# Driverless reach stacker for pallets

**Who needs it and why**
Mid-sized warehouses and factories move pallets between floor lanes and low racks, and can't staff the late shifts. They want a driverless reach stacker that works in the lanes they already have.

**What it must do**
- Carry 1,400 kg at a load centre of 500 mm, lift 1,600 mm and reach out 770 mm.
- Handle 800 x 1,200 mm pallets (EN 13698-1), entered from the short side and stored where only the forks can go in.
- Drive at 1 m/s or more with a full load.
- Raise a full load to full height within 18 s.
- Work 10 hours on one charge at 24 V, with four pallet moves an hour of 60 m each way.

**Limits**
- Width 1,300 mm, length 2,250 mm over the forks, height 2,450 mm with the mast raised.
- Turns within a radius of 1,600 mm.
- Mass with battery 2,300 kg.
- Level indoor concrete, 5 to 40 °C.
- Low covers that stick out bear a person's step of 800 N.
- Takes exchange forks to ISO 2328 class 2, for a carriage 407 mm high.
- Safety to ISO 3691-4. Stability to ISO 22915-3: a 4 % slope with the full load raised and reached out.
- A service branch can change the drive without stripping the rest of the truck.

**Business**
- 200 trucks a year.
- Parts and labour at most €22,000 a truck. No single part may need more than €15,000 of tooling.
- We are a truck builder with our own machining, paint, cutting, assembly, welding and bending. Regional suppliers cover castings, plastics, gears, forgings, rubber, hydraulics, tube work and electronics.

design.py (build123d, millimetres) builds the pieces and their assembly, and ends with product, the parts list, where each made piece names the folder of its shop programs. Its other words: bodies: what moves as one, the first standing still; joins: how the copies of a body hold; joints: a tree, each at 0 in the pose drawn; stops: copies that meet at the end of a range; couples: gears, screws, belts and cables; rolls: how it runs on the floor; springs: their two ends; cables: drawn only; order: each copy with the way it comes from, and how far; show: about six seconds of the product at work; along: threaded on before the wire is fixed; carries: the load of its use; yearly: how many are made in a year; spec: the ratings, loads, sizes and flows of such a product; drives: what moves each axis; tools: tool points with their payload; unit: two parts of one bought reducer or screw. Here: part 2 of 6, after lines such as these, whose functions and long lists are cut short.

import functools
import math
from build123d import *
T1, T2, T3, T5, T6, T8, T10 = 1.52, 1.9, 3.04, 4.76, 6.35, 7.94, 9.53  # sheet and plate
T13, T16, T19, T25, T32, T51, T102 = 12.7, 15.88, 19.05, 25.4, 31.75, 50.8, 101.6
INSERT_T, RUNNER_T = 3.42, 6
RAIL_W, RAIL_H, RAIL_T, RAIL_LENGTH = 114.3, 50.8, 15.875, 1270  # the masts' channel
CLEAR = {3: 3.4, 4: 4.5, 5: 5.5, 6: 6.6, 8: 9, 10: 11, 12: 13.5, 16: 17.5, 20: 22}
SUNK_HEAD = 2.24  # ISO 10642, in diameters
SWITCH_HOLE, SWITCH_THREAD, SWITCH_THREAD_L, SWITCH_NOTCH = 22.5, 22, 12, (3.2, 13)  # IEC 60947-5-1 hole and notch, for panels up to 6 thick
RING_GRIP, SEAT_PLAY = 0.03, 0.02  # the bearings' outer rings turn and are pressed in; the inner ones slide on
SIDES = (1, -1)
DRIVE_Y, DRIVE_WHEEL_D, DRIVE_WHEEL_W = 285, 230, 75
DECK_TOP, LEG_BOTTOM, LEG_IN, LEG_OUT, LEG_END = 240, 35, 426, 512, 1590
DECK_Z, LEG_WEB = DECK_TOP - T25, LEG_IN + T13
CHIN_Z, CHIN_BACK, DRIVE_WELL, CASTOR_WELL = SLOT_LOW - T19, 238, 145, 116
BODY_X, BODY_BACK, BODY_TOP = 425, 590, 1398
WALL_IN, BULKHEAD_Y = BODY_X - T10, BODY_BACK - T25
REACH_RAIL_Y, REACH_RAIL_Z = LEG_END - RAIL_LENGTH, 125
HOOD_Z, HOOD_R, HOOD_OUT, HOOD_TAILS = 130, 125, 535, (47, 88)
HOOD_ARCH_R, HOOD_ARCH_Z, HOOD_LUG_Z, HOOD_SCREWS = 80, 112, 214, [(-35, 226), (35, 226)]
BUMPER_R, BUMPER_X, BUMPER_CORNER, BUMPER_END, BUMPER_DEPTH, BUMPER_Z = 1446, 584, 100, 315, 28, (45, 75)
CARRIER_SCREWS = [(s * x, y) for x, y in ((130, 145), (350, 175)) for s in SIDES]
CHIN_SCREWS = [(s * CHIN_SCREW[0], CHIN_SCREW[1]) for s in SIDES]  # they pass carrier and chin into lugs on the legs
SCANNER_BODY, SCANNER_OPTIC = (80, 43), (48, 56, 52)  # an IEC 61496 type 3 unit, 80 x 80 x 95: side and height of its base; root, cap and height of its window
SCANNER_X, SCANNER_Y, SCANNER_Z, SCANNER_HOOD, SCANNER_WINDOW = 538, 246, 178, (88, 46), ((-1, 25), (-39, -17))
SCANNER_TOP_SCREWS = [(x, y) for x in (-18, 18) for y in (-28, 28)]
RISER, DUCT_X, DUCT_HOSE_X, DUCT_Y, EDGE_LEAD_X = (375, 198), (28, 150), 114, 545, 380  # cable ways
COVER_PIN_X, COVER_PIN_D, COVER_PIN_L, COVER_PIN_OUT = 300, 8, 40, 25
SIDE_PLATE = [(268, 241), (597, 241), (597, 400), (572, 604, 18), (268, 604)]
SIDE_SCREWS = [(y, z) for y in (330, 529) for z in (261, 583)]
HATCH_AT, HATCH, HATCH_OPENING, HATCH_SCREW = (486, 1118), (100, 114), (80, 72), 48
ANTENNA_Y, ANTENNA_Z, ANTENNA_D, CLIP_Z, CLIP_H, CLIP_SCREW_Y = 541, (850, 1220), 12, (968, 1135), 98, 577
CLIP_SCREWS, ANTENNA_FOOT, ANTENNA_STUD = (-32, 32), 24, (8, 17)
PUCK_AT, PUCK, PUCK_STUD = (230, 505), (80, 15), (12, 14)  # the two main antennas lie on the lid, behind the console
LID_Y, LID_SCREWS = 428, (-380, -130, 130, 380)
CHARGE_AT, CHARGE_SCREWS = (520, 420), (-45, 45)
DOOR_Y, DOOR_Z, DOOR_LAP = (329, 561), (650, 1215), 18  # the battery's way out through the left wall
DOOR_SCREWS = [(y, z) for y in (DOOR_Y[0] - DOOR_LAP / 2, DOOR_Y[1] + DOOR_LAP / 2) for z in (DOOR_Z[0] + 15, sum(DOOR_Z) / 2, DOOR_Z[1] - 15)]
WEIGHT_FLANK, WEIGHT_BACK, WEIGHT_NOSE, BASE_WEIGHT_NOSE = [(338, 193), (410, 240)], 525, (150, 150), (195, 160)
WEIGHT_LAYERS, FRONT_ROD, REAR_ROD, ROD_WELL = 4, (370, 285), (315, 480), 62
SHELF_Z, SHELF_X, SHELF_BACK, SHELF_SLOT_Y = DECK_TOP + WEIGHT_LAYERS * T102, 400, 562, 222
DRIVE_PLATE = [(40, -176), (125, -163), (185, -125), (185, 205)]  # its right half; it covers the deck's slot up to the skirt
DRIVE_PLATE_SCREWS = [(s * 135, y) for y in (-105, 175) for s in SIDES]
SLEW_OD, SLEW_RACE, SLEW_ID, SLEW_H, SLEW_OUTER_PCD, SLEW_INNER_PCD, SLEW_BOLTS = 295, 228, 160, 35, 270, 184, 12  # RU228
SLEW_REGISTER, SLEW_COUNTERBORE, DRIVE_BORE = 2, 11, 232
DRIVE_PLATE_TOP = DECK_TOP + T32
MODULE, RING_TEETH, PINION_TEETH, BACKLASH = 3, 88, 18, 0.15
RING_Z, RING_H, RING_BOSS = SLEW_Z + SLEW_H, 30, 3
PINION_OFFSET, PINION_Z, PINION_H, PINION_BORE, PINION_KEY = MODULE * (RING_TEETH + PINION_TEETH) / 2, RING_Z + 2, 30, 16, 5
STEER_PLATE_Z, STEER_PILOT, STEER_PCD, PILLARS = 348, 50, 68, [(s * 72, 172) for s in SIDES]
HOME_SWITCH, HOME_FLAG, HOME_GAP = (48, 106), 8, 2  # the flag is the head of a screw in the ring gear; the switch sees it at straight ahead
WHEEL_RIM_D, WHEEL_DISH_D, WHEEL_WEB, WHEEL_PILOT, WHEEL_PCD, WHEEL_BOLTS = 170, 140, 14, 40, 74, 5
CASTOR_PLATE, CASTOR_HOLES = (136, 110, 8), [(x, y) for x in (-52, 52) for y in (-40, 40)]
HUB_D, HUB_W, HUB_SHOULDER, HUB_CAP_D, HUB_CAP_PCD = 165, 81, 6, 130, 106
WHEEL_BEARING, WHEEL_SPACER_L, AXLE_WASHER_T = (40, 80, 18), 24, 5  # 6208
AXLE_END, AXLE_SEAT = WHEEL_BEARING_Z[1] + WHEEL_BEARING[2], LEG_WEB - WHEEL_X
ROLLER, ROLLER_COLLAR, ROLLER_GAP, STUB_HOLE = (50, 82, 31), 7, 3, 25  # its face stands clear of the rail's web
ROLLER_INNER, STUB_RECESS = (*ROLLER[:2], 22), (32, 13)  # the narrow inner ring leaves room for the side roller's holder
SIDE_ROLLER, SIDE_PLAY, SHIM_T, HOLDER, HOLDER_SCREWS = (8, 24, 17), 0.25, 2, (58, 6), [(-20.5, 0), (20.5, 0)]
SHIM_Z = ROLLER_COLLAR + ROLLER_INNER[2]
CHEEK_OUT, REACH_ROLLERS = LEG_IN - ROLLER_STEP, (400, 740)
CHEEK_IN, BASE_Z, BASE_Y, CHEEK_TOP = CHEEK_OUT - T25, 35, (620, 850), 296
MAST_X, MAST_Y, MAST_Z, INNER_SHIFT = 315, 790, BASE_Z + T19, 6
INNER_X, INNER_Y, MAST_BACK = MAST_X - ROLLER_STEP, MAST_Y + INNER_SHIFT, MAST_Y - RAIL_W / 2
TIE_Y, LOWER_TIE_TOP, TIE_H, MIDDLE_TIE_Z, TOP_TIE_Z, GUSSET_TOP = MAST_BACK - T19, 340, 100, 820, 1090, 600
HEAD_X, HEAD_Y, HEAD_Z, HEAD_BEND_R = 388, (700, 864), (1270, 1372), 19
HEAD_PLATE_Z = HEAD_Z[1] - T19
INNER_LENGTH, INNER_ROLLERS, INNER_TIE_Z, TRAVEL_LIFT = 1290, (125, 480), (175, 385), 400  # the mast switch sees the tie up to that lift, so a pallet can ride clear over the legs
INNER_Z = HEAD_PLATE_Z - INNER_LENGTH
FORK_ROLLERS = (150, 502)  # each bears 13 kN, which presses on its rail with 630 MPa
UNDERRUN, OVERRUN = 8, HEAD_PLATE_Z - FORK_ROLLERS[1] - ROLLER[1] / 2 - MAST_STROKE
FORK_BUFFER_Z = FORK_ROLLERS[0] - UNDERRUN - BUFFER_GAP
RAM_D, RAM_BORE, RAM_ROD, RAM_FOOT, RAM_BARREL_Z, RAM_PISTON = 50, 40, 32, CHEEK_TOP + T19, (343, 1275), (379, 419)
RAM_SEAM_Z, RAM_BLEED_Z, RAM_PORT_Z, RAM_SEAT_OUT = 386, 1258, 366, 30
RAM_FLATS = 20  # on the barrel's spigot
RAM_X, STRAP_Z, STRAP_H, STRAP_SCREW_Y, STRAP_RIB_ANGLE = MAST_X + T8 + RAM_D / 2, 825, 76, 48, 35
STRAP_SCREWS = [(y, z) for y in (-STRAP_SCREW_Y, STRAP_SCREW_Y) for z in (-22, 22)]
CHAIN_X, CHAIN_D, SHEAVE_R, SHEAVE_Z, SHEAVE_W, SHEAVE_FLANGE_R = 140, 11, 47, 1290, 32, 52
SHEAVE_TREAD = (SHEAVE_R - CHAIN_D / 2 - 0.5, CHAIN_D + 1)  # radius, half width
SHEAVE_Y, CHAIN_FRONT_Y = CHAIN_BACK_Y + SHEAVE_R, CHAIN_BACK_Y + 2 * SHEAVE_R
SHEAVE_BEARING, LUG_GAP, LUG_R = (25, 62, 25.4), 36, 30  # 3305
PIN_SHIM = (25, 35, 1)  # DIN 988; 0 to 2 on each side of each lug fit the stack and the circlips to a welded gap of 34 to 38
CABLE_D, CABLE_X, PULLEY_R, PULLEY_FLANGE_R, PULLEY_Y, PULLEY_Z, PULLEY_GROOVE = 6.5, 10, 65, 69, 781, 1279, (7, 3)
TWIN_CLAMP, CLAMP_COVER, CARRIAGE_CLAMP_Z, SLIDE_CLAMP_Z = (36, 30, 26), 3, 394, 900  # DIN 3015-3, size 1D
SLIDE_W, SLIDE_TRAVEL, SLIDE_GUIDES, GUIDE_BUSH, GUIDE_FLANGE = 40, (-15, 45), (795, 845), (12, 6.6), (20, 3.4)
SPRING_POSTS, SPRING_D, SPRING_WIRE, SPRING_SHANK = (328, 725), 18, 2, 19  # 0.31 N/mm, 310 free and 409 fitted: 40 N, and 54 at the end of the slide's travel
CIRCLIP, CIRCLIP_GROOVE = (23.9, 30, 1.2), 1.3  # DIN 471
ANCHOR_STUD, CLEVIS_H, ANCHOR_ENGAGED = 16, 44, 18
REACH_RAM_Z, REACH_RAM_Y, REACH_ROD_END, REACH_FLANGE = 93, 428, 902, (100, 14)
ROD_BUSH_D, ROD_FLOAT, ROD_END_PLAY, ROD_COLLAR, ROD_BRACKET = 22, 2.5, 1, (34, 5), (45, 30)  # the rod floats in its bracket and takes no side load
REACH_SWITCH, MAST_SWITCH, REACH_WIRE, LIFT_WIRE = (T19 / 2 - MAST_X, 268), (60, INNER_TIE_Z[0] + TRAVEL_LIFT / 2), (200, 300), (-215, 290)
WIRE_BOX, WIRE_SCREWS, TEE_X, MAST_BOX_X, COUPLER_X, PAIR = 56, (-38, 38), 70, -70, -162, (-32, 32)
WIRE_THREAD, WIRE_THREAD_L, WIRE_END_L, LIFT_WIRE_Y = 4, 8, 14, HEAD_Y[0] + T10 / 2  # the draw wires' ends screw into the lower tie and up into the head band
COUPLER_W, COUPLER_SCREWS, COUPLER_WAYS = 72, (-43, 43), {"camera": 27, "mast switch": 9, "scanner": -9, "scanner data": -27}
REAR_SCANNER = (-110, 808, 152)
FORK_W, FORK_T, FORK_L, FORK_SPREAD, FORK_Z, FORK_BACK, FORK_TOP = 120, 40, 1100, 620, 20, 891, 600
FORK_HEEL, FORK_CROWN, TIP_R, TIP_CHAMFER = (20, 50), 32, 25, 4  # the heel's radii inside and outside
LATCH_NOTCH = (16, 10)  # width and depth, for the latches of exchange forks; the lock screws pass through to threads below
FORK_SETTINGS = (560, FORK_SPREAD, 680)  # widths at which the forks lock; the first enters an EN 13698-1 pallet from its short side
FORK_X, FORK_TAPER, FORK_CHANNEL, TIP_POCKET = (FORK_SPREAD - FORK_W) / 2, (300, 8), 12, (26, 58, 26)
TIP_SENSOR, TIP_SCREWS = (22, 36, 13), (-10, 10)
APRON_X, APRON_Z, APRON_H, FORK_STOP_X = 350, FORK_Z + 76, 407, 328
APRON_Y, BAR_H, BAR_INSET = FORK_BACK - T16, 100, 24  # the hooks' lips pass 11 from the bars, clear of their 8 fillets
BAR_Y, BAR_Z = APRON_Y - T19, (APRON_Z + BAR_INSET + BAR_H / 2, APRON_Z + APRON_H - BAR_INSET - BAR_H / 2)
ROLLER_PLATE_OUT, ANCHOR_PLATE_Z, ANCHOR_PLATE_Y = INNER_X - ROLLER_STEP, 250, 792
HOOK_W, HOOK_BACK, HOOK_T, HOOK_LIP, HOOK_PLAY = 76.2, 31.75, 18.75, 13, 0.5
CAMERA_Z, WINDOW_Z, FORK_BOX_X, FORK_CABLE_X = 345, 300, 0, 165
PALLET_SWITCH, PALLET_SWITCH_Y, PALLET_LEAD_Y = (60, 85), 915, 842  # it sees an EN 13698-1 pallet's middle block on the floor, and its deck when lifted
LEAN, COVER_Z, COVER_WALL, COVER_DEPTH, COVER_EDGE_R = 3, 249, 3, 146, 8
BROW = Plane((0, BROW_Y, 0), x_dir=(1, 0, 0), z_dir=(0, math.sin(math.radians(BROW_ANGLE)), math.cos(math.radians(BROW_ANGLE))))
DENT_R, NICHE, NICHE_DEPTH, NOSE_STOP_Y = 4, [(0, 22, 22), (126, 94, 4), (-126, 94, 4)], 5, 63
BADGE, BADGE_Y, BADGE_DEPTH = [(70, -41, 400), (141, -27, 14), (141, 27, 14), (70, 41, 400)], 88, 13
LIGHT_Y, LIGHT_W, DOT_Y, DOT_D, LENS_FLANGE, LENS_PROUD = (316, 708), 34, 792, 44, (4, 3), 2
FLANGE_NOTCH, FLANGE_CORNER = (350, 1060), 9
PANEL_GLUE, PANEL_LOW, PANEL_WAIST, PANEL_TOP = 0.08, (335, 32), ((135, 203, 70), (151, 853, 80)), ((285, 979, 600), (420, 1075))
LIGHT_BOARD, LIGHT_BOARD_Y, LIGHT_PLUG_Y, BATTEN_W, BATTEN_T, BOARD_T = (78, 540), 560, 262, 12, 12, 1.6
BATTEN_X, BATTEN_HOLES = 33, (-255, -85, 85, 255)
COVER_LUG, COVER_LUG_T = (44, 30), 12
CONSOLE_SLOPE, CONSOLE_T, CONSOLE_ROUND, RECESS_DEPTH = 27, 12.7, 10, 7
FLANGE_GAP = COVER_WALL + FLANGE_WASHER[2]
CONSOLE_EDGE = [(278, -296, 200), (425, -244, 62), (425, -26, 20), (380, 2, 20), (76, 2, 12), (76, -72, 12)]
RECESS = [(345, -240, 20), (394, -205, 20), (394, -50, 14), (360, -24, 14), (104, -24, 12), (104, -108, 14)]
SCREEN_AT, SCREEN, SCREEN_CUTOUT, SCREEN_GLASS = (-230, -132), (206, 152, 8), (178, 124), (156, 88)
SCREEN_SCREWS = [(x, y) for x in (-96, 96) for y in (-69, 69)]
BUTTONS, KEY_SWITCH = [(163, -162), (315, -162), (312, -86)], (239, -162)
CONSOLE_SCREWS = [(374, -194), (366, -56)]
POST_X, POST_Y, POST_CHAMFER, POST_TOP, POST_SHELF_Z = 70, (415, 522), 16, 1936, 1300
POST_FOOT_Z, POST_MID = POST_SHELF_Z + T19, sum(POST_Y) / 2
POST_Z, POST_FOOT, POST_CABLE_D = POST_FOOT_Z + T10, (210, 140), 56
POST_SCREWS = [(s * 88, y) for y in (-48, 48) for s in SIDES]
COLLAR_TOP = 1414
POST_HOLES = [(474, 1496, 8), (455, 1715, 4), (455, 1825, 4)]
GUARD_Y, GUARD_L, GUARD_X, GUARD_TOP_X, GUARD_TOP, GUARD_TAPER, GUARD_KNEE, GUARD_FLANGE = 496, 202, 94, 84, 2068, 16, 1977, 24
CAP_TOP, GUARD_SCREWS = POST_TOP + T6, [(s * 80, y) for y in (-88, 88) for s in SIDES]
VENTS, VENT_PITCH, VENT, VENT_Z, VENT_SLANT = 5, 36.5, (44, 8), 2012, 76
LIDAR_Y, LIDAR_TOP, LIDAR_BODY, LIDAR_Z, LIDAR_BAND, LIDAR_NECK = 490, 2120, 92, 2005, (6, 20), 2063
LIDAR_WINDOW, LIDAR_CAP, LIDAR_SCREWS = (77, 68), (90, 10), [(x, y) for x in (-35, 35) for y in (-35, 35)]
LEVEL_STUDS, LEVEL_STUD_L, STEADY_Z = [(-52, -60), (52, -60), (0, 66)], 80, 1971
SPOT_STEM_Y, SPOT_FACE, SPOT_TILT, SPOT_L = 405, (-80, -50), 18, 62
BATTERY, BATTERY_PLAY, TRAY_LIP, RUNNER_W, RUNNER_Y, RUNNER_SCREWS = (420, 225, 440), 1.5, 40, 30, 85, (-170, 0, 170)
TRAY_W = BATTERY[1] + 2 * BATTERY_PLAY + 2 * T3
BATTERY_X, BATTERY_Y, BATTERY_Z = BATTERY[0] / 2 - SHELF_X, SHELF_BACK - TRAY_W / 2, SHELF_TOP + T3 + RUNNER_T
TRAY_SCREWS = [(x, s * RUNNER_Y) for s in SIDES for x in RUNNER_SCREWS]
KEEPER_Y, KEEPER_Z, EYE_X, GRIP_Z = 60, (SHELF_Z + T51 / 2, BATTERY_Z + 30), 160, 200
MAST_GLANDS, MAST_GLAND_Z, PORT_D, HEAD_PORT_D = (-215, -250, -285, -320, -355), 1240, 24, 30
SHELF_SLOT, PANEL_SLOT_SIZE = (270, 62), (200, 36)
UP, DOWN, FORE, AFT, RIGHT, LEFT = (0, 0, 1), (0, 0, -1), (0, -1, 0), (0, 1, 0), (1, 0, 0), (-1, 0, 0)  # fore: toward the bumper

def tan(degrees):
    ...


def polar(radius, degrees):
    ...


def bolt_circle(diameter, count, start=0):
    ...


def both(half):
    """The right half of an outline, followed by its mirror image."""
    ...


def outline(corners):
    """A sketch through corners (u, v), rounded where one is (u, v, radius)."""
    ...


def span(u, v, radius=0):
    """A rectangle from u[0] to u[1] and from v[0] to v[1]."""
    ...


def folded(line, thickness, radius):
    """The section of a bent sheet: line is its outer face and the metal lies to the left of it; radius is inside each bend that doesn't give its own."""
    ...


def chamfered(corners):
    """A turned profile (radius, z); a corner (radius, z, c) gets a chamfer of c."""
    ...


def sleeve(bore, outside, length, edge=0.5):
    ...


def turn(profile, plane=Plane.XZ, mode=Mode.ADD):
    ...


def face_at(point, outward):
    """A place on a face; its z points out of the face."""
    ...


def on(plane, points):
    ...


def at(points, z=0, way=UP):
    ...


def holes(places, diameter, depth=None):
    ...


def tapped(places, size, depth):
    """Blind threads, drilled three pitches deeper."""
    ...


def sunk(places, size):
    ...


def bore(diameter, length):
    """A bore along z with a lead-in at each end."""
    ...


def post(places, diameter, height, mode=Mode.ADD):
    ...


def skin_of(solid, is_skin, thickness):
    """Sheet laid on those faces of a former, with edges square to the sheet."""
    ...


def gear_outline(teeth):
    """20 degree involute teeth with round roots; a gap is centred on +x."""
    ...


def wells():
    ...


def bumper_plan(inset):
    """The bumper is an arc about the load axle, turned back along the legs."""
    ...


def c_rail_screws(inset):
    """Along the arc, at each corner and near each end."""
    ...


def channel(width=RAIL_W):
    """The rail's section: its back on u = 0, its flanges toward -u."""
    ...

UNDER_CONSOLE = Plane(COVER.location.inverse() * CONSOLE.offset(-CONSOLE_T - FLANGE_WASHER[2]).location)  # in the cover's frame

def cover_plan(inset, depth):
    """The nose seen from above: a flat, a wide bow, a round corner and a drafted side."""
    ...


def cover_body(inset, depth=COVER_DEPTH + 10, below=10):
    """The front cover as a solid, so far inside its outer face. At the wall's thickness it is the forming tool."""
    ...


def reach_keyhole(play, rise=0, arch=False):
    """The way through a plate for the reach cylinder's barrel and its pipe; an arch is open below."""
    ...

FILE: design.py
def make_battery_shelf():
    """It is the counterweight's top layer."""
    with BuildPart() as shelf:
        with BuildSketch():
            add(outline([(*corner, 12) for corner in both([WEIGHT_NOSE, WEIGHT_FLANK[0], (SHELF_X, WEIGHT_FLANK[1][1] - 6), (SHELF_X, SHELF_BACK)])]))
            add(span(DUCT_X, (WEIGHT_BACK, SHELF_BACK + 20), 10), mode=Mode.SUBTRACT)
            with Locations((0, SHELF_SLOT_Y)):
                SlotOverall(*SHELF_SLOT, mode=Mode.SUBTRACT)
            with Locations(*[(s * REAR_ROD[0], REAR_ROD[1]) for s in SIDES]):
                Circle(ROD_WELL / 2, mode=Mode.SUBTRACT)
        extrude(amount=T51)
        holes(on(Plane.XY, [(s * FRONT_ROD[0], FRONT_ROD[1]) for s in SIDES]), CLEAR[20])
        tapped(at([(BATTERY_X + x, BATTERY_Y + y) for x, y in TRAY_SCREWS], T51), 6, 14)
        tapped([face_at((-SHELF_X, BATTERY_Y + s * KEEPER_Y, KEEPER_Z[0] - SHELF_Z), LEFT) for s in SIDES], 8, 16)
    return shelf.part


def make_battery_tray():
    with BuildPart() as tray:
        extrude(Plane.YZ * folded(both([(-TRAY_W / 2, TRAY_LIP), (-TRAY_W / 2, 0)]), T3, T3), BATTERY[0] / 2, both=True)
        holes(on(Plane.XY, TRAY_SCREWS), CLEAR[6])
    return tray.part


def make_battery_runner():
    with BuildPart() as runner:
        with BuildSketch():
            RectangleRounded(BATTERY[0], RUNNER_W, 4)
        extrude(amount=RUNNER_T)
        sunk(at([(x, 0) for x in RUNNER_SCREWS], RUNNER_T), 6)
    return runner.part


def make_battery_keeper():
    with BuildPart() as keeper:
        extrude(Plane.YZ * span((-KEEPER_Y - 16, KEEPER_Y + 16), (KEEPER_Z[0] - 16, KEEPER_Z[1] + 16), 8), -T6)
        holes(on(Plane.YZ, [(s * KEEPER_Y, z) for z in KEEPER_Z for s in SIDES]), CLEAR[8])
    return keeper.part


def make_bumper_carrier():
    with BuildPart() as plate:
        with BuildSketch(Plane.XY.offset(CHIN_Z)):
            add(bumper_plan(BUMPER_DEPTH))
            add(span((-LEG_OUT - 2, LEG_OUT + 2), (CHIN_BACK - 1, BUMPER_END + 1)), mode=Mode.SUBTRACT)
            add(wells(), mode=Mode.SUBTRACT)
        extrude(amount=-T16)
        holes(on(Plane.XY, CARRIER_SCREWS + CHIN_SCREWS), CLEAR[8])
        tapped(c_rail_screws(BUMPER_DEPTH), 5, 12)
    return plate.part


def scanner_hood(side):
    """A channel from the leg's plate outward, closed by a wall with a window for the scanner's display."""
    half, height, bend = SCANNER_HOOD[0] / 2, SCANNER_HOOD[1], 2 * T3 + 0.5
    with BuildPart() as hood:
        extrude(Plane.YZ.offset(half - bend) * folded(both([(half, -height), (half, 0)]), T3, T3), SCANNER_X - LEG_WEB + half - bend, dir=LEFT)
        extrude(Plane.XZ * folded([(half, -height), (half, 0), (0, 0)], T3, T3), half - bend, both=True)
        for s in SIDES:  # below the bends the walls run on and close the corners
            extrude(Plane.XZ.offset(s * half) * span((half - bend, half), (-height, -bend)), T3, dir=(0, s, 0))
        extrude(Plane.YZ.offset(half) * span((T3 + 0.5 - half, half - T3 - 0.5), (-height, -bend)), T3, dir=LEFT)
        extrude(Plane.YZ.offset(half) * span(*SCANNER_WINDOW, 2), T3, dir=LEFT, mode=Mode.SUBTRACT)
        holes(on(Plane.XY, SCANNER_TOP_SCREWS), CLEAR[5])
        if side < 0:
            mirror(about=Plane.YZ, mode=Mode.REPLACE)
    return hood.part


def make_scanner_hood():
    return scanner_hood(1)


def make_scanner_hood_left():
    return scanner_hood(-1)


# ================================================================ load wheels
AXLE_SEAT_R = (WHEEL_BEARING[0] - SEAT_PLAY) / 2
LOAD_AXLE = chamfered([(0, AXLE_SEAT - T13 + 1), (WHEEL_BEARING[0] / 2, AXLE_SEAT - T13 + 1, 1), (WHEEL_BEARING[0] / 2, AXLE_SEAT), (25, AXLE_SEAT), (25, HUB_SHOULDER, 0.5),
                       (AXLE_SEAT_R, HUB_SHOULDER), (AXLE_SEAT_R, AXLE_END - 0.3, 1), (0, AXLE_END - 0.3)])
HUB_BORE = WHEEL_BEARING[1] - RING_GRIP
LOAD_HUB = chamfered([(36, 0, 1), (HUB_D / 2, 0, 1), (HUB_D / 2, HUB_W, 1), (HUB_BORE / 2, HUB_W, 1), (HUB_BORE / 2, HUB_SHOULDER), (36, HUB_SHOULDER)])
HUB_CAP = chamfered([(0, HUB_W + 2), (35.5, HUB_W + 2), (35.5, AXLE_END), (WHEEL_BEARING[1] / 2 - 0.05, AXLE_END, 1), (WHEEL_BEARING[1] / 2 - 0.05, HUB_W),
                     (HUB_CAP_D / 2, HUB_W), (HUB_CAP_D / 2, HUB_W + 6, 1), (0, HUB_W + 6)])
WHEEL_SPACER = sleeve(WHEEL_BEARING[0] + 0.3, 50, WHEEL_SPACER_L)
AXLE_WASHER = sleeve(CLEAR[10], 50, AXLE_WASHER_T)
AXLE_THREAD = (10, 24)


def make_load_axle():
    with BuildPart() as axle:
        turn(LOAD_AXLE)
        tapped([Pos(0, 0, AXLE_END - 0.3)], *AXLE_THREAD)
    return axle.part


def make_load_hub():
    with BuildPart() as hub:
        turn(LOAD_HUB)
        tapped(on(Plane.XY.offset(HUB_W), bolt_circle(HUB_CAP_PCD, 3)), 5, 12)
    return hub.part


def make_hub_cap():
    with BuildPart() as cap:
        turn(HUB_CAP)
        sunk(on(Plane.XY.offset(HUB_W + 6), bolt_circle(HUB_CAP_PCD, 3)), 5)
    return cap.part


def turned(profile):
    with BuildPart() as piece:
        turn(profile)
    return piece.part


def make_wheel_spacer():
    return turned(WHEEL_SPACER)


def make_axle_washer():
    return turned(AXLE_WASHER)


def hood_side(radius):
    with BuildSketch() as sketch:
        with BuildLine():
            Polyline((-radius, HOOD_Z), (-radius, HOOD_TAILS[0]), (0, HOOD_TAILS[0]), (0, HOOD_TAILS[1]), (radius, HOOD_TAILS[1]), (radius, HOOD_Z))
            CenterArc((0, HOOD_Z), radius, 0, 180)
        make_face()
    return sketch.sketch


HOOD_W = HOOD_OUT - T5 - LEG_WEB


def make_hood_band():
    with BuildPart() as band:
        with BuildSketch(Plane.YZ):
            add(hood_side(HOOD_R))
            add(hood_side(HOOD_R - T5), mode=Mode.SUBTRACT)
        extrude(amount=HOOD_W / 2, both=True)
    return band.part


def make_hood_cheek():
    with BuildPart() as cheek:
        with BuildSketch(Plane.YZ):
            add(hood_side(HOOD_R))
            with Locations((0, HOOD_ARCH_Z)):
                Circle(HOOD_ARCH_R, mode=Mode.SUBTRACT)
            add(outline([(-HOOD_ARCH_R - 20, HOOD_TAILS[0] - 1), (HOOD_ARCH_R, HOOD_TAILS[0] - 1), (HOOD_ARCH_R, HOOD_ARCH_Z), (-HOOD_ARCH_R, HOOD_ARCH_Z)]), mode=Mode.SUBTRACT)
        extrude(amount=T5 / 2, both=True)
    return cheek.part


def make_hood_lug():
    with BuildPart() as lug:
        with BuildSketch(Plane.YZ):
            with Locations((0, HOOD_Z)):
                Circle(HOOD_R - T5 - 0.2)
            add(span((-70, 70), (HOOD_LUG_Z, HOOD_Z + HOOD_R)), mode=Mode.INTERSECT)
        extrude(amount=T13 / 2, both=True)
        holes(on(Plane.YZ, HOOD_SCREWS), 8)
    return lug.part


# ================================================================ drive and steering
RING_BOSS_D = SLEW_RACE - 4
PINION_KEYWAY, KEYWAY_R = PINION_BORE / 2 + 2.3, 0.5  # DIN 6885, with corners rounded for the quench
PILLAR = sleeve(CLEAR[10], 25, STEER_PLATE_Z - DRIVE_PLATE_TOP)
DRIVE_HUB = chamfered([(WHEEL_PILOT / 2, -WHEEL_WEB / 2, 1), (WHEEL_DISH_D / 2, -WHEEL_WEB / 2), (WHEEL_DISH_D / 2, -DRIVE_WHEEL_W / 2, 1),
                       (WHEEL_RIM_D / 2, -DRIVE_WHEEL_W / 2, 1), (WHEEL_RIM_D / 2, DRIVE_WHEEL_W / 2, 1), (WHEEL_DISH_D / 2, DRIVE_WHEEL_W / 2, 1),
                       (WHEEL_DISH_D / 2, WHEEL_WEB / 2), (WHEEL_PILOT / 2, WHEEL_WEB / 2, 1)])
SLEW_OUTER_HOLES, SLEW_INNER_HOLES = bolt_circle(SLEW_OUTER_PCD, SLEW_BOLTS), bolt_circle(SLEW_INNER_PCD, SLEW_BOLTS, 30)
STEER_MOTOR_HOLES = bolt_circle(STEER_PCD, 4, 45)


def make_drive_plate():
    with BuildPart() as plate:
        extrude(outline([(*corner, 12) for corner in both(DRIVE_PLATE)]), T32)
        top = Plane.XY.offset(T32)
        holes([top.location], DRIVE_BORE)
        holes([top.location], SLEW_OD + 0.05, SLEW_REGISTER)
        holes(on(top, SLEW_OUTER_HOLES + PILLARS), 10)
        holes(on(top, DRIVE_PLATE_SCREWS), CLEAR[12])
    return plate.part


def make_ring_gear():
    with BuildPart() as gear:
        extrude(Pos(0, 0, RING_BOSS) * gear_outline(RING_TEETH), RING_H - RING_BOSS, dir=UP)
        post([Pos()], RING_BOSS_D, RING_BOSS)
        top = Plane.XY.offset(RING_H)
        bore(SLEW_ID, RING_H)
        holes(on(top, SLEW_INNER_HOLES), CLEAR[10])
        tapped(on(top, [HOME_SWITCH]), HOME_FLAG, 16)
    return gear.part


def make_pinion():
    with BuildPart() as pinion:
        extrude(gear_outline(PINION_TEETH), PINION_H, dir=UP)
        bore(PINION_BORE, PINION_H)
        extrude(span((0, PINION_KEYWAY), (-PINION_KEY / 2, PINION_KEY / 2), KEYWAY_R), PINION_H, mode=Mode.SUBTRACT)
    return pinion.part


def make_steering_plate():
    with BuildPart() as plate:
        extrude(outline(both([(66, 90, 10), (92, 150, 10), (92, 204, 10)])), T13)
        top = Plane.XY.offset(T13)
        holes(on(top, [(0, PINION_OFFSET)]), STEER_PILOT + 0.05)
        holes(on(top, [(x, PINION_OFFSET + y) for x, y in STEER_MOTOR_HOLES]), CLEAR[6])
        holes(on(top, PILLARS), CLEAR[10])
        holes(on(top, [HOME_SWITCH]), 12)
    return plate.part


def make_pillar():
    return turned(PILLAR)


def make_castor_shim():
    with BuildPart() as shim:
        with BuildSketch():
            RectangleRounded(*CASTOR_PLATE[:2], 10)
        extrude(amount=T3)
        holes(on(Plane.XY, CASTOR_HOLES), CLEAR[10])
    return shim.part


def make_drive_hub():
    with BuildPart() as hub:
        turn(DRIVE_HUB)
        holes(on(Plane.XY, bolt_circle(WHEEL_PCD, WHEEL_BOLTS)), CLEAR[10])
    return hub.part


# ================================================================ reach carriage and outer mast
STUB_SEAT_R = (ROLLER[0] - SEAT_PLAY) / 2
STUB_END = SHIM_Z - 0.3
ROLLER_STUB = chamfered([(0, -15), (STUB_HOLE / 2 - 0.1, -15, 1), (STUB_HOLE / 2 - 0.1, 0), (HOLDER[0] / 2, 0), (HOLDER[0] / 2, ROLLER_COLLAR, 0.5), (STUB_SEAT_R, ROLLER_COLLAR),
                         (STUB_SEAT_R, STUB_END, 0.5), (STUB_RECESS[0] / 2, STUB_END, 0.5), (STUB_RECESS[0] / 2, STUB_END - STUB_RECESS[1]), (0, STUB_END - STUB_RECESS[1])])
ROD_BUSH_L = T16 + ROD_END_PLAY
ROD_BUSH_END, ROD_SINK = ROD_BUSH_L + ROD_COLLAR[1], (SUNK_HEAD * 12 - CLEAR[12]) / 2
ROD_BUSH = chamfered([(CLEAR[12] / 2, 0, 0.5), (ROD_BUSH_D / 2, 0, 0.5), (ROD_BUSH_D / 2, ROD_BUSH_L), (ROD_COLLAR[0] / 2, ROD_BUSH_L, 0.5),
                      (ROD_COLLAR[0] / 2, ROD_BUSH_END, 0.5), (CLEAR[12] / 2, ROD_BUSH_END, ROD_SINK)])
GUIDE_BUSH_L = GUIDE_BUSH[1] + GUIDE_FLANGE[1]
GUIDE = chamfered([(CLEAR[6] / 2, 0, 0.3), (GUIDE_BUSH[0] / 2, 0, 0.3), (GUIDE_BUSH[0] / 2, GUIDE_BUSH[1]), (GUIDE_FLANGE[0] / 2, GUIDE_BUSH[1], 0.3),
                   (GUIDE_FLANGE[0] / 2, GUIDE_BUSH_L, 0.3), (CLEAR[6] / 2, GUIDE_BUSH_L, 0.3)])

def make_roller_stub():
    with BuildPart() as stub:
        turn(ROLLER_STUB)
        tapped(at(HOLDER_SCREWS, STUB_END), 4, 11)
    return stub.part


def make_rod_bush():
    return turned(ROD_BUSH)


def make_carriage_cheek():
    tail = REACH_ROLLERS[0] - 40
    with BuildPart() as cheek:
        with BuildSketch(Plane.YZ):
            add(outline([(tail, REACH_RAIL_Z - 50, 25), (BASE_Y[0], BASE_Z), (BASE_Y[1], BASE_Z), (BASE_Y[1], CHEEK_TOP), (BASE_Y[0] + 40, CHEEK_TOP),
                         (BASE_Y[0] - 10, DECK_Z - 12), (tail, REACH_RAIL_Z + 50, 25)]))
        extrude(amount=T25 / 2, both=True)
        holes(on(Plane.YZ, [(y, REACH_RAIL_Z) for y in REACH_ROLLERS]), STUB_HOLE)
    return cheek.part


def make_carriage_base():
    tongue = ROD_BRACKET[0] + 15  # carries the rod's bracket, and ends behind the forks' faces
    with BuildPart() as base:
        extrude(outline(both([(CHEEK_IN, BASE_Y[0]), (CHEEK_IN, BASE_Y[1]), (tongue, BASE_Y[1], 10), (tongue, FORK_BACK + FORK_T - 5, 10)])), T19)
    return base.part


def make_scanner_shelf():
    half = SCANNER_BODY[0] / 2
    with BuildPart() as shelf:
        extrude(outline(both([(half, MAST_BACK - REAR_SCANNER[1]), (half, half, 8)])), T10)
        holes(on(Plane.XY, SCANNER_TOP_SCREWS), CLEAR[5])
    return shelf.part


def make_rod_bracket():
    with BuildPart() as bracket:
        extrude(Plane.XZ * outline(both([(ROD_BRACKET[0], MAST_Z), (ROD_BRACKET[1], REACH_RAM_Z + ROD_BRACKET[1], 20)])), -T16)
        holes(on(Plane.XZ, [(0, REACH_RAM_Z)]), ROD_BUSH_D + 2 * ROD_FLOAT)
    return bracket.part


def make_outer_rail():
    with BuildPart() as rail:
        extrude(channel(), RAIL_LENGTH)
        tapped([face_at((0, y, STRAP_Z - MAST_Z + z), RIGHT) for y, z in STRAP_SCREWS], 6, 12)
    return rail.part


def make_lower_tie():
    x, z = MAST_SWITCH
    with BuildPart() as tie:
        with BuildSketch(Plane.XZ):
            add(outline(both([(CHEEK_IN, MAST_Z), (CHEEK_IN, CHEEK_TOP), (MAST_X, CHEEK_TOP), (MAST_X, LOWER_TIE_TOP)])))
            add(span((x - 20, x + 20), (LOWER_TIE_TOP - 20, z + 20), 10))  # the mast switch's tongue
            add(reach_keyhole(6, arch=True), mode=Mode.SUBTRACT)
        extrude(amount=-T19)
        holes(on(Plane.XZ, [(LIFT_WIRE[0] + x, LIFT_WIRE[1]) for x in WIRE_SCREWS]), 5)
        tapped([face_at((REACH_WIRE[0], 0, REACH_WIRE[1]), FORE)], WIRE_THREAD, WIRE_THREAD_L + 2)
        holes(on(Plane.XZ, [MAST_SWITCH]), 12)
        holes(on(Plane.XZ, [(0, SPRING_POSTS[0])]), 6)
        holes(on(Plane.XZ, [(REAR_SCANNER[0], REAR_SCANNER[2] - 24)]), PORT_D)
    return tie.part


def make_middle_tie():
    with BuildPart() as tie:
        extrude(Plane.XZ * span((-MAST_X, MAST_X), (-TIE_H / 2, TIE_H / 2), 4), -T19)
        holes(on(Plane.XZ, [(x + dx, 0) for x, screws in ((TEE_X, PAIR), (MAST_BOX_X, PAIR), (COUPLER_X, COUPLER_SCREWS)) for dx in screws]), 5)
        holes(on(Plane.XZ, [(0, z - MIDDLE_TIE_Z) for z in SLIDE_GUIDES]), 6)
    return tie.part


def make_tensioner_slide():
    low, high = SLIDE_GUIDES[0] - SLIDE_TRAVEL[1], SLIDE_GUIDES[1] - SLIDE_TRAVEL[0]
    with BuildPart() as slide:
        with BuildSketch(Plane.XZ):
            add(span((-SLIDE_W / 2, SLIDE_W / 2), (SPRING_POSTS[1] - 12, SLIDE_CLAMP_Z + TWIN_CLAMP[1] / 2 + 3), 5))
            with Locations((0, (low + high) / 2)):
                SlotOverall(high - low + GUIDE_BUSH[0], GUIDE_BUSH[0] + 0.4, rotation=90, mode=Mode.SUBTRACT)
        extrude(amount=T6)
        holes(on(Plane.XZ, [(0, SPRING_POSTS[1]), (0, SLIDE_CLAMP_Z)]), 6)
    return slide.part


def make_guide_bush():
    return turned(GUIDE)


def make_top_tie():
    with BuildPart() as tie:
        extrude(Plane.XZ * span((-MAST_X, MAST_X), (-TIE_H / 2, TIE_H / 2), 4), -T19)
        tapped([face_at((s * CHAIN_X, T19 / 2, TIE_H / 2), UP) for s in SIDES], 12, ANCHOR_ENGAGED + 8)
    return tie.part


def make_mast_gusset():
    with BuildPart() as gusset:
        corners = [(BASE_Y[0] + 8, MAST_Z), (TIE_Y, MAST_Z), (TIE_Y, LOWER_TIE_TOP), (MAST_BACK, LOWER_TIE_TOP), (MAST_BACK, GUSSET_TOP), (MAST_BACK - 18, GUSSET_TOP),
                   (BASE_Y[0] + 8, REACH_SWITCH[1] + 20)]
        extrude(Plane.YZ * outline(corners), T19 / 2, both=True)
    return gusset.part


def spigot(play):
    with BuildSketch() as sketch:
        Circle(STUB_HOLE / 2 + play)
        Rectangle(2 * STUB_HOLE, RAM_FLATS + 2 * play, mode=Mode.INTERSECT)
    return sketch.sketch


def make_ram_seat():
    with BuildPart() as seat:
        extrude(outline([(MAST_X - RAM_X, -45), (RAM_SEAT_OUT, -45, 8), (RAM_SEAT_OUT, 45, 8), (MAST_X - RAM_X, 45)]), T19)
        extrude(spigot(0.2), T19, mode=Mode.SUBTRACT)
    return seat.part


def make_ram_pad():
    with BuildPart() as pad:
        extrude(Plane.YZ * span((-15, 15), (-STRAP_H / 2, STRAP_H / 2), 3), T8)
    return pad.part


STRAP_LEG = RAM_D / 2 + T3 + 0.5


def make_ram_strap():
    crown = T8 + RAM_D + T3
    with BuildPart() as strap:
        line = [(T3, -RAIL_W / 2), (T3, -STRAP_LEG), (crown, -STRAP_LEG, RAM_D / 2), (crown, STRAP_LEG, RAM_D / 2), (T3, STRAP_LEG), (T3, RAIL_W / 2)]
        extrude(folded(line, T3, T3 + 1), STRAP_H / 2, both=True)
        holes(on(Plane.YZ, STRAP_SCREWS), CLEAR[6], 2 * T3)
    return strap.part


def make_strap_rib():
    """It runs from the flange round the strap's bend, and ends in a blunt edge 3 wide."""
    bend_r, edge = RAM_D / 2 + T3, RAIL_W / 2 - 1
    centre = Vector(T8 + RAM_D / 2, STRAP_LEG - bend_r)
    point = centre + polar(bend_r + 3, STRAP_RIB_ANGLE)
    with BuildPart() as rib:
        with BuildSketch():
            add(outline([(T3, STRAP_LEG + 5), (T3 + 5, STRAP_LEG), (centre.X, STRAP_LEG), (centre.X, centre.Y), (point.X, point.Y),
                         (centre.X + 8, STRAP_LEG + 8, 20), (T3 + 4, edge), (T3, edge)]))
            with Locations(centre):
                Circle(bend_r, mode=Mode.SUBTRACT)
        extrude(amount=T5 / 2, both=True)
    return rib.part


# ================================================================ inner mast
SHEAVE_BORE = SHEAVE_BEARING[1] - RING_GRIP


def wheel_profile(radius, tread=()):
    """A wheel on the sheaves' bearing, with a shoulder for it at one end."""
    shoulder, half = SHEAVE_BEARING[1] / 2 - 3, SHEAVE_W / 2
    return chamfered([(shoulder, -half, 0.5), (radius, -half, 0.5), *tread, (radius, half, 0.5), (SHEAVE_BORE / 2, half, 1), (SHEAVE_BORE / 2, -SHEAVE_BEARING[2] / 2),
                      (shoulder, -SHEAVE_BEARING[2] / 2)])


SHEAVE = wheel_profile(SHEAVE_FLANGE_R, [(SHEAVE_FLANGE_R, -SHEAVE_TREAD[1]), (SHEAVE_TREAD[0], -SHEAVE_TREAD[1]), SHEAVE_TREAD, (SHEAVE_FLANGE_R, SHEAVE_TREAD[1])])
PULLEY, PULLEY_FLOOR_R = wheel_profile(PULLEY_FLANGE_R), PULLEY_R - PULLEY_GROOVE[0] / 2
PULLEY_GROOVES = [(s * CABLE_X - PULLEY_GROOVE[0] / 2, s * CABLE_X + PULLEY_GROOVE[0] / 2) for s in SIDES]
CIRCLIP_Z = LUG_GAP / 2 + T13 + PIN_SHIM[2] + 0.2
PIN_HALF = CIRCLIP_Z + CIRCLIP_GROOVE + 2.5
PIN_GROOVES = [(s * CIRCLIP_Z, s * (CIRCLIP_Z + CIRCLIP_GROOVE)) for s in SIDES]
SHEAVE_PIN = chamfered([(0, -PIN_HALF), (SHEAVE_BEARING[0] / 2 - 0.01, -PIN_HALF, 1), (SHEAVE_BEARING[0] / 2 - 0.01, PIN_HALF, 1), (0, PIN_HALF)])
SHEAVE_SPACER_L = (LUG_GAP - SHEAVE_BEARING[2]) / 2 - PIN_SHIM[2] - 0.1
SHEAVE_SPACER = sleeve(SHEAVE_BEARING[0] + 0.2, 33, SHEAVE_SPACER_L, 0.3)


def inner_rail(side):
    with BuildPart() as rail:
        extrude(channel(), INNER_LENGTH)
        holes(on(Plane.YZ, [(-INNER_SHIFT, z - INNER_Z) for z in INNER_ROLLERS]), STUB_HOLE)
        holes(on(Plane.YZ, [(0, FORK_BUFFER_Z - INNER_Z)]), 10)
        if side < 0:
            mirror(about=Plane.YZ, mode=Mode.REPLACE)
    return rail.part


def make_inner_rail_right():
    return inner_rail(1)


def make_inner_rail_left():
    return inner_rail(-1)


def make_inner_tie():
    with BuildPart() as tie:
        extrude(Plane.XZ * span((RAIL_H - INNER_X, INNER_X - RAIL_H), INNER_TIE_Z), -T13)
    return tie.part


def make_mast_head_plate():
    with BuildPart() as plate:
        extrude(outline(both([(HEAD_X - T10 - 0.2, HEAD_Y[0] + T10 + 0.2, HEAD_BEND_R), (HEAD_X - T10 - 0.2, INNER_Y + RAIL_W / 2)])), T19)
        sunk(on(Plane.XY.offset(T19), [(s * RAM_X, MAST_Y) for s in SIDES]), 12)
    return plate.part


def make_mast_head_band():
    with BuildPart() as band:
        extrude(folded(both([(-HEAD_X, HEAD_Y[1]), (-HEAD_X, HEAD_Y[0])]), T10, HEAD_BEND_R), HEAD_Z[1] - HEAD_Z[0])
        fillet(band.edges().filter_by(Axis.X).group_by(Axis.Y)[-1].group_by(Axis.Z)[0], 12)
        tapped([face_at((LIFT_WIRE[0], LIFT_WIRE_Y, 0), DOWN)], WIRE_THREAD, WIRE_THREAD_L + 2)
    return band.part


def head_lug(pin_z):
    with BuildPart() as lug:
        with BuildSketch(Plane.YZ):
            add(span((-LUG_R, LUG_R), (0, HEAD_PLATE_Z - pin_z)))
            Circle(LUG_R)
        extrude(amount=T13 / 2, both=True)
        holes([Plane.YZ.location], SHEAVE_BEARING[0])
    return lug.part


def make_sheave_lug():
    return head_lug(SHEAVE_Z)


def make_pulley_lug():
    return head_lug(PULLEY_Z)


def make_sheave():
    return turned(SHEAVE)


def make_cable_pulley():
    with BuildPart() as pulley:
        turn(PULLEY)
        for groove in PULLEY_GROOVES:
            revolve(Plane.XZ * span((PULLEY_FLOOR_R, PULLEY_FLANGE_R + 10), groove, PULLEY_GROOVE[1]), Axis.Z, mode=Mode.SUBTRACT)
    return pulley.part


def make_sheave_pin():
    with BuildPart() as pin:
        turn(SHEAVE_PIN)
        for groove in PIN_GROOVES:
            revolve(Plane.XZ * span((CIRCLIP[0] / 2, CIRCLIP[1] / 2), groove), Axis.Z, mode=Mode.SUBTRACT)
    return pin.part


def make_sheave_spacer():
    return turned(SHEAVE_SPACER)


# ================================================================ fork carriage and forks
def make_apron():
    (x, z), top = PALLET_SWITCH, APRON_Z + APRON_H
    locks = [(spread - FORK_W) / 2 for spread in FORK_SETTINGS]
    with BuildPart() as plate:
        with BuildSketch(Plane.XZ):
            add(span((-APRON_X, APRON_X), (APRON_Z, top), 10))
            add(span((x - 15, x + 15), (z - 15, APRON_Z + 20), 10))  # the pallet sensor's tongue
            with Locations((0, CAMERA_Z)):
                RectangleRounded(110, 44, 8, mode=Mode.SUBTRACT)
            with Locations(*[(s * 195, WINDOW_Z) for s in SIDES]):
                RectangleRounded(190, 130, 20, mode=Mode.SUBTRACT)
            with Locations(*[(s * lock, top) for lock in locks for s in SIDES]):
                Rectangle(LATCH_NOTCH[0], 2 * LATCH_NOTCH[1], mode=Mode.SUBTRACT)
            add(reach_keyhole(4, UNDERRUN, arch=True), mode=Mode.SUBTRACT)
        extrude(amount=-T16)
        holes(on(Plane.XZ, [(s * 68, CAMERA_Z) for s in SIDES]), 5)
        holes(on(Plane.XZ, [PALLET_SWITCH]), 12)
        tapped([face_at((s * lock, T16 / 2, top - LATCH_NOTCH[1]), UP) for lock in locks for s in SIDES], 8, 16)
        tapped([face_at((s * FORK_STOP_X, T16 / 2, top), UP) for s in SIDES], 8, 16)
    return plate.part


def bar_outline(z):
    return span((10 - APRON_X, APRON_X - 10), (z - BAR_H / 2, z + BAR_H / 2), 8)


def make_carriage_bar():
    with BuildPart() as bar:
        with BuildSketch(Plane.XZ):
            add(bar_outline(BAR_Z[0]))
            add(reach_keyhole(4, UNDERRUN, arch=True), mode=Mode.SUBTRACT)
        extrude(amount=-T19)
    return bar.part


def make_top_carriage_bar():
    with BuildPart() as bar:
        extrude(Plane.XZ * bar_outline(BAR_Z[1]), -T19)
        holes(on(Plane.XZ, [(0, CARRIAGE_CLAMP_Z)]), 6)
    return bar.part


def make_roller_plate():
    back, low, high = INNER_Y - 40, FORK_ROLLERS[0] - 45, FORK_ROLLERS[1] + 40
    with BuildPart() as plate:
        extrude(Plane.YZ * outline([(back, low, 25), (BAR_Y, low), (BAR_Y, high - 25), (BAR_Y - 25, high), (back, high, 25)]), T19 / 2, both=True)
        holes(on(Plane.YZ, [(INNER_Y, z) for z in FORK_ROLLERS]), STUB_HOLE)
    return plate.part


def make_anchor_plate():
    with BuildPart() as plate:
        extrude(span((T19 - ROLLER_PLATE_OUT, ROLLER_PLATE_OUT - T19), (ANCHOR_PLATE_Y, APRON_Y)), T19)
        holes(on(Plane.XY, [(s * CHAIN_X, CHAIN_FRONT_Y) for s in SIDES]), CLEAR[12])
        holes(on(Plane.XY, [(FORK_BOX_X + x, CHAIN_FRONT_Y) for x in PAIR]), 5)
        holes(on(Plane.XY, [(s * FORK_CABLE_X, BAR_Y - 24) for s in SIDES] + [(PALLET_SWITCH[0], PALLET_LEAD_Y)]), 14)
    return plate.part


# A bought fork arm, forged in one piece and tempered to 800 MPa or more. At three times its 700 kg (ISO 2330) the heel bears 325 MPa.
FORK_END = FORK_T + FORK_L
TIP_SENSOR_PLACE = Pos(0, FORK_END - TIP_SENSOR[1] / 2 - 2, TIP_POCKET[2]) * Rot(180, 0, 0)


def make_fork():
    top, throat, lips = FORK_TOP - FORK_Z, T16 + HOOK_PLAY, ((APRON_Z + APRON_H - FORK_Z, 1), (APRON_Z - HOOK_PLAY - FORK_Z, -1))
    side = [(0, 0, FORK_HEEL[1]), (FORK_END - FORK_TAPER[0], 0), (FORK_END - TIP_CHAMFER, FORK_TAPER[1]), (FORK_END, FORK_TAPER[1] + TIP_CHAMFER), (FORK_END, FORK_T - TIP_CHAMFER),
            (FORK_END - TIP_CHAMFER, FORK_T), (FORK_T, FORK_T, FORK_HEEL[0]), (FORK_T, top, FORK_CROWN), (0, top)]
    with BuildPart() as fork:
        extrude(Plane.YZ * outline(side), FORK_W / 2, both=True)
        extrude(span((-FORK_W / 2, FORK_W / 2), (-2 * TIP_R, FORK_END), TIP_R), top, mode=Mode.INTERSECT)
        for z, s in lips:
            hook = [(0, 0), (0, HOOK_T), (-HOOK_BACK, HOOK_T), (-HOOK_BACK, -HOOK_LIP), (-throat, -HOOK_LIP), (-throat, 0)]
            extrude(Plane.YZ * outline([(y, z + s * rise) for y, rise in hook]), HOOK_W / 2, both=True)
        holes([Pos(0, -T16 / 2, lips[0][0] + HOOK_T)], CLEAR[8], HOOK_T)
        extrude(span((-TIP_POCKET[0] / 2, TIP_POCKET[0] / 2), (FORK_END - TIP_POCKET[1], FORK_END + 10), 6), TIP_POCKET[2], mode=Mode.SUBTRACT)
        holes([face_at((0, 0, FORK_T / 2), FORE)], FORK_CHANNEL, FORK_END - TIP_POCKET[1] + 6)  # deep-drilled for the tip sensor's lead
        holes(each([TIP_SENSOR_PLACE], *at([(0, y) for y in TIP_SCREWS])), 4, 12)
    return fork.part


# ================================================================ covers
DOT_LENS = chamfered([(0, -LENS_FLANGE[1]), (DOT_D / 2 + LENS_FLANGE[0], -LENS_FLANGE[1]), (DOT_D / 2 + LENS_FLANGE[0], 0), (DOT_D / 2 - 0.2, 0),
                      (DOT_D / 2 - 0.2, COVER_WALL + LENS_PROUD, 1), (0, COVER_WALL + LENS_PROUD)])
CONSOLE_SPACER = sleeve(CLEAR[5], 14, FLANGE_GAP, 0.3)
NICHE_FLOOR = Plane(BROW.offset(-NICHE_DEPTH).location * Pos(0, NOSE_STOP_Y))
FLANGE_HOLES = on(UNDER_CONSOLE, [(s * CONSOLE_SCREWS[0][0], CONSOLE_SCREWS[0][1]) for s in SIDES])


def make_front_cover():
    with BuildPart() as cover:
        add(cover_body(0))
        add(cover_body(COVER_WALL, COVER_DEPTH + 20, 20), mode=Mode.SUBTRACT)
        split(bisect_by=Plane.XY.offset(-COVER_DEPTH))
        split(bisect_by=Plane.XZ, keep=Keep.BOTTOM)
        with BuildSketch():
            with Locations((0, sum(LIGHT_Y) / 2)):
                SlotOverall(LIGHT_Y[1] - LIGHT_Y[0], LIGHT_W, rotation=90)
            with Locations((0, DOT_Y)):
                Circle(DOT_D / 2)
            add(span((-FLANGE_NOTCH[0], FLANGE_NOTCH[0]), (FLANGE_NOTCH[1], FLANGE_NOTCH[1] + 100), FLANGE_CORNER))
        extrude(amount=-COVER_DEPTH, mode=Mode.SUBTRACT)
        holes([NICHE_FLOOR.location], SWITCH_HOLE, 2 * COVER_WALL)
        holes(FLANGE_HOLES, CLEAR[6], 2 * COVER_WALL)
    return cover.part


def corner_panel(side):
    with BuildPart() as former:
        extrude(Plane.XZ * cover_plan(-PANEL_GLUE, COVER_DEPTH), 1200, dir=(0, 1, 0))
        split(bisect_by=UNDER_CONSOLE, keep=Keep.BOTTOM)
        corners = [PANEL_LOW, (LEG_OUT, PANEL_LOW[1]), (LEG_OUT, 1200), (PANEL_TOP[1][0], 1200), *PANEL_TOP[::-1], *PANEL_WAIST[::-1]]
        extrude(outline(corners), -2 * COVER_DEPTH, mode=Mode.INTERSECT)
    with BuildPart() as panel:
        add(skin_of(former.part, lambda f: abs(f.normal_at().Y) < 1e-6 and f.normal_at().X > 0.05, T1))
        if side < 0:
            mirror(about=Plane.YZ, mode=Mode.REPLACE)
    return panel.part


def make_corner_panel_right():
    return corner_panel(1)


def make_corner_panel_left():
    return corner_panel(-1)


def make_badge():
    with BuildPart() as badge:
        with BuildSketch():
            add(outline(both(BADGE)))
            offset(amount=-DENT_R)
        extrude(amount=T1)
    return badge.part


def make_strip_lens():
    length = LIGHT_Y[1] - LIGHT_Y[0]
    with BuildPart() as lens:
        with BuildSketch():
            SlotOverall(length + 2 * LENS_FLANGE[0], LIGHT_W + 2 * LENS_FLANGE[0], rotation=90)
        extrude(amount=-LENS_FLANGE[1])
        with BuildSketch():
            SlotOverall(length - 0.4, LIGHT_W - 0.4, rotation=90)
        extrude(amount=COVER_WALL + LENS_PROUD)
    return lens.part


def make_dot_lens():
    return turned(DOT_LENS)


def make_board_batten():
    with BuildPart() as batten:
        with BuildSketch():
            RectangleRounded(BATTEN_W, LIGHT_BOARD[1], 3)
        extrude(amount=BATTEN_T)
        holes(on(Plane.XY, [(0, y) for y in BATTEN_HOLES]), 3)
    return batten.part


def make_cover_lug():
    with BuildPart() as lug:
        extrude(outline(both([(COVER_LUG[0] / 2, 0), (COVER_LUG[0] / 2 - 8, COVER_LUG[1], 8)])), COVER_LUG_T)
        holes([Pos(0, COVER_LUG[1] / 2 + 3)], COVER_PIN_D + 1.5)
    return lug.part


def switch_notch(play=0):
    return span((play - SWITCH_NOTCH[0] / 2, SWITCH_NOTCH[0] / 2 - play), (0, SWITCH_NOTCH[1] - play), 1.25)


def make_console():
    with BuildPart() as console:
        extrude(outline(both(CONSOLE_EDGE)), -CONSOLE_T)
        fillet(console.faces().sort_by(Axis.Z)[-1].edges(), CONSOLE_ROUND)
        extrude(outline(both(RECESS)), -RECESS_DEPTH, mode=Mode.SUBTRACT)
        with BuildSketch():
            with Locations(SCREEN_AT):
                RectangleRounded(*SCREEN_CUTOUT, 7)
        extrude(amount=-CONSOLE_T, mode=Mode.SUBTRACT)
        floor = Plane.XY.offset(-RECESS_DEPTH)
        holes(on(floor, BUTTONS + [KEY_SWITCH]), SWITCH_HOLE)
        extrude(Pos(*KEY_SWITCH) * switch_notch(), -CONSOLE_T, mode=Mode.SUBTRACT)
        holes(on(floor, [(SCREEN_AT[0] + x, SCREEN_AT[1] + y) for x, y in SCREEN_SCREWS]), CLEAR[3])
        sunk(on(floor, [(s * x, y) for s in SIDES for x, y in CONSOLE_SCREWS]), 5)
    return console.part


def make_console_spacer():
    return turned(CONSOLE_SPACER)


def make_top_lid():
    with BuildPart() as lid:
        extrude(outline(both([(POST_X + 2, POST_Y[1] + 2, 3), (POST_X + 2, LID_Y, 3), (BODY_X, LID_Y, 3), (BODY_X, BODY_BACK, 3)])), T2)
        holes(on(Plane.XY, [(x, BULKHEAD_Y + T25 / 2) for x in LID_SCREWS]), CLEAR[5])
        holes(on(Plane.XY, [(s * PUCK_AT[0], PUCK_AT[1]) for s in SIDES]), CLEAR[PUCK_STUD[0]])
    return lid.part


def side_plate(side):
    with BuildPart() as plate:
        extrude(Plane.YZ * outline(SIDE_PLATE), T19)
        outside = Plane.YZ.offset(T19)
        sunk(on(outside, SIDE_SCREWS), 10)
        if side < 0:  # carries the charging contacts
            holes(on(outside, [(CHARGE_AT[0], CHARGE_AT[1] + z) for z in CHARGE_SCREWS]), 6)
            holes(on(outside, [(DUCT_Y, CHARGE_AT[1])]), PORT_D + 2)
            mirror(about=Plane.YZ, mode=Mode.REPLACE)
    return plate.part


def make_side_plate_right():
    return side_plate(1)


def make_side_plate_left():
    return side_plate(-1)


def make_hatch():
    with BuildPart() as hatch:
        with BuildSketch(Plane.YZ):
            RectangleRounded(*HATCH, 10)
        extrude(amount=T2)
        holes(on(Plane.YZ, [(0, s * HATCH_SCREW) for s in SIDES]), CLEAR[5])
    return hatch.part


def make_battery_door():
    with BuildPart() as door:
        extrude(Plane.YZ * span(*[(low - DOOR_LAP, high + DOOR_LAP) for low, high in (DOOR_Y, DOOR_Z)], 10), -T2)
        holes(on(Plane.YZ, DOOR_SCREWS), CLEAR[5])
    return door.part


def make_antenna_clip():
    crown, step = ANTENNA_D + 0.5 + T2, ANTENNA_D / 2 + T2 + 6
    with BuildPart() as clip:
        extrude(folded([(crown, -9), (crown, step), (T2, step), (T2, BODY_BACK - 2 - ANTENNA_Y)], T2, T2), CLIP_H / 2, both=True)
        holes(on(Plane.YZ, [(CLIP_SCREW_Y - ANTENNA_Y, z) for z in CLIP_SCREWS]), CLEAR[5])
    return clip.part


# ================================================================ post and sensor head
LEVEL_SPACER = sleeve(CLEAR[6], 12, STEADY_Z - CAP_TOP, 0.3)


def make_post_front():
    front, back = (y - POST_MID for y in POST_Y)
    with BuildPart() as shell:
        extrude(folded(both([(-POST_X, back), (-POST_X, front + POST_CHAMFER), (POST_CHAMFER - POST_X, front)]), T3, T3), POST_TOP - POST_Z)
        for y, z, diameter in POST_HOLES:
            holes(on(Plane.YZ, [(y - POST_MID, z - POST_Z)]), diameter)
    return shell.part


def make_post_collar():
    front, back = (y - POST_MID for y in POST_Y)
    side, cut = POST_X + T1 + 0.1, POST_CHAMFER + (T1 + 0.1) * (1 - tan(22.5))
    with BuildPart() as collar:
        line = both([(-side, back), (-side, front - T1 - 0.1 + cut), (cut - side, front - T1 - 0.1)])
        extrude(folded(line, T1, 2 * T3), COLLAR_TOP - POST_Z)
    return collar.part


def make_post_back():
    with BuildPart() as plate:
        extrude(Plane.XZ * span((T3 - POST_X, POST_X - T3), (0, POST_TOP - POST_Z)), T3)
    return plate.part


def make_post_foot():
    with BuildPart() as foot:
        with BuildSketch():
            RectangleRounded(*POST_FOOT, 10)
            Circle(POST_CABLE_D / 2, mode=Mode.SUBTRACT)
        extrude(amount=T10)
        holes(on(Plane.XY, POST_SCREWS), CLEAR[10])
    return foot.part


def make_post_cap():
    with BuildPart() as cap:
        with BuildSketch():
            RectangleRounded(2 * GUARD_X - 6, GUARD_L, 5)
            with Locations((0, POST_MID - GUARD_Y)):
                Circle(20, mode=Mode.SUBTRACT)
        extrude(amount=T6)
        sunk(at(GUARD_SCREWS, 0, DOWN), 5)
        holes(on(Plane.XY, [(0, SPOT_STEM_Y - GUARD_Y)]), CLEAR[6])
        holes(on(Plane.XY, [(x, LIDAR_Y - GUARD_Y + y) for x, y in LEVEL_STUDS]), 6)
    return cap.part

def level_plate(top):
    with BuildPart() as plate:
        with BuildSketch():
            add(outline(both([(64, -72, 8), (64, 50, 8), (24, 78, 8)])))
            with Locations((0, POST_MID - LIDAR_Y)):
                Circle(HEAD_PORT_D / 2, mode=Mode.SUBTRACT)
        extrude(amount=T5)
        holes(on(Plane.XY, LEVEL_STUDS), CLEAR[6])
        if top:
            holes(on(Plane.XY, LIDAR_SCREWS), CLEAR[5])
    return plate.part


def make_steady_plate():
    return level_plate(False)


def make_lidar_plate():
    return level_plate(True)


def make_level_spacer():
    return turned(LEVEL_SPACER)


def make_head_guard():
    height, half = GUARD_TOP - CAP_TOP, GUARD_L / 2
    with BuildPart() as guard:
        extrude(Plane.XZ * folded(both([(GUARD_X - GUARD_FLANGE, 0), (GUARD_X, 0), (GUARD_TOP_X, height, 10)]), T3, T3), half, both=True)
        with BuildSketch(Plane.YZ):
            add(outline(both([(half + 1, -1), (half + 1, GUARD_KNEE - CAP_TOP - 5), (half - GUARD_TAPER, height - 14), (half - GUARD_TAPER, height + 1)])))
            with Locations((0, VENT_Z - CAP_TOP)):
                with GridLocations(VENT_PITCH, 0, VENTS, 1):
                    SlotOverall(*VENT, rotation=VENT_SLANT, mode=Mode.SUBTRACT)
        extrude(amount=GUARD_X + 1, both=True, mode=Mode.INTERSECT)
        holes([Pos(0, LIDAR_Y - GUARD_Y, height)], LIDAR_CAP[0] + 4, 2 * T3)
        holes(on(Plane.XY, GUARD_SCREWS), CLEAR[5], T3 + 0.5)
    return guard.part
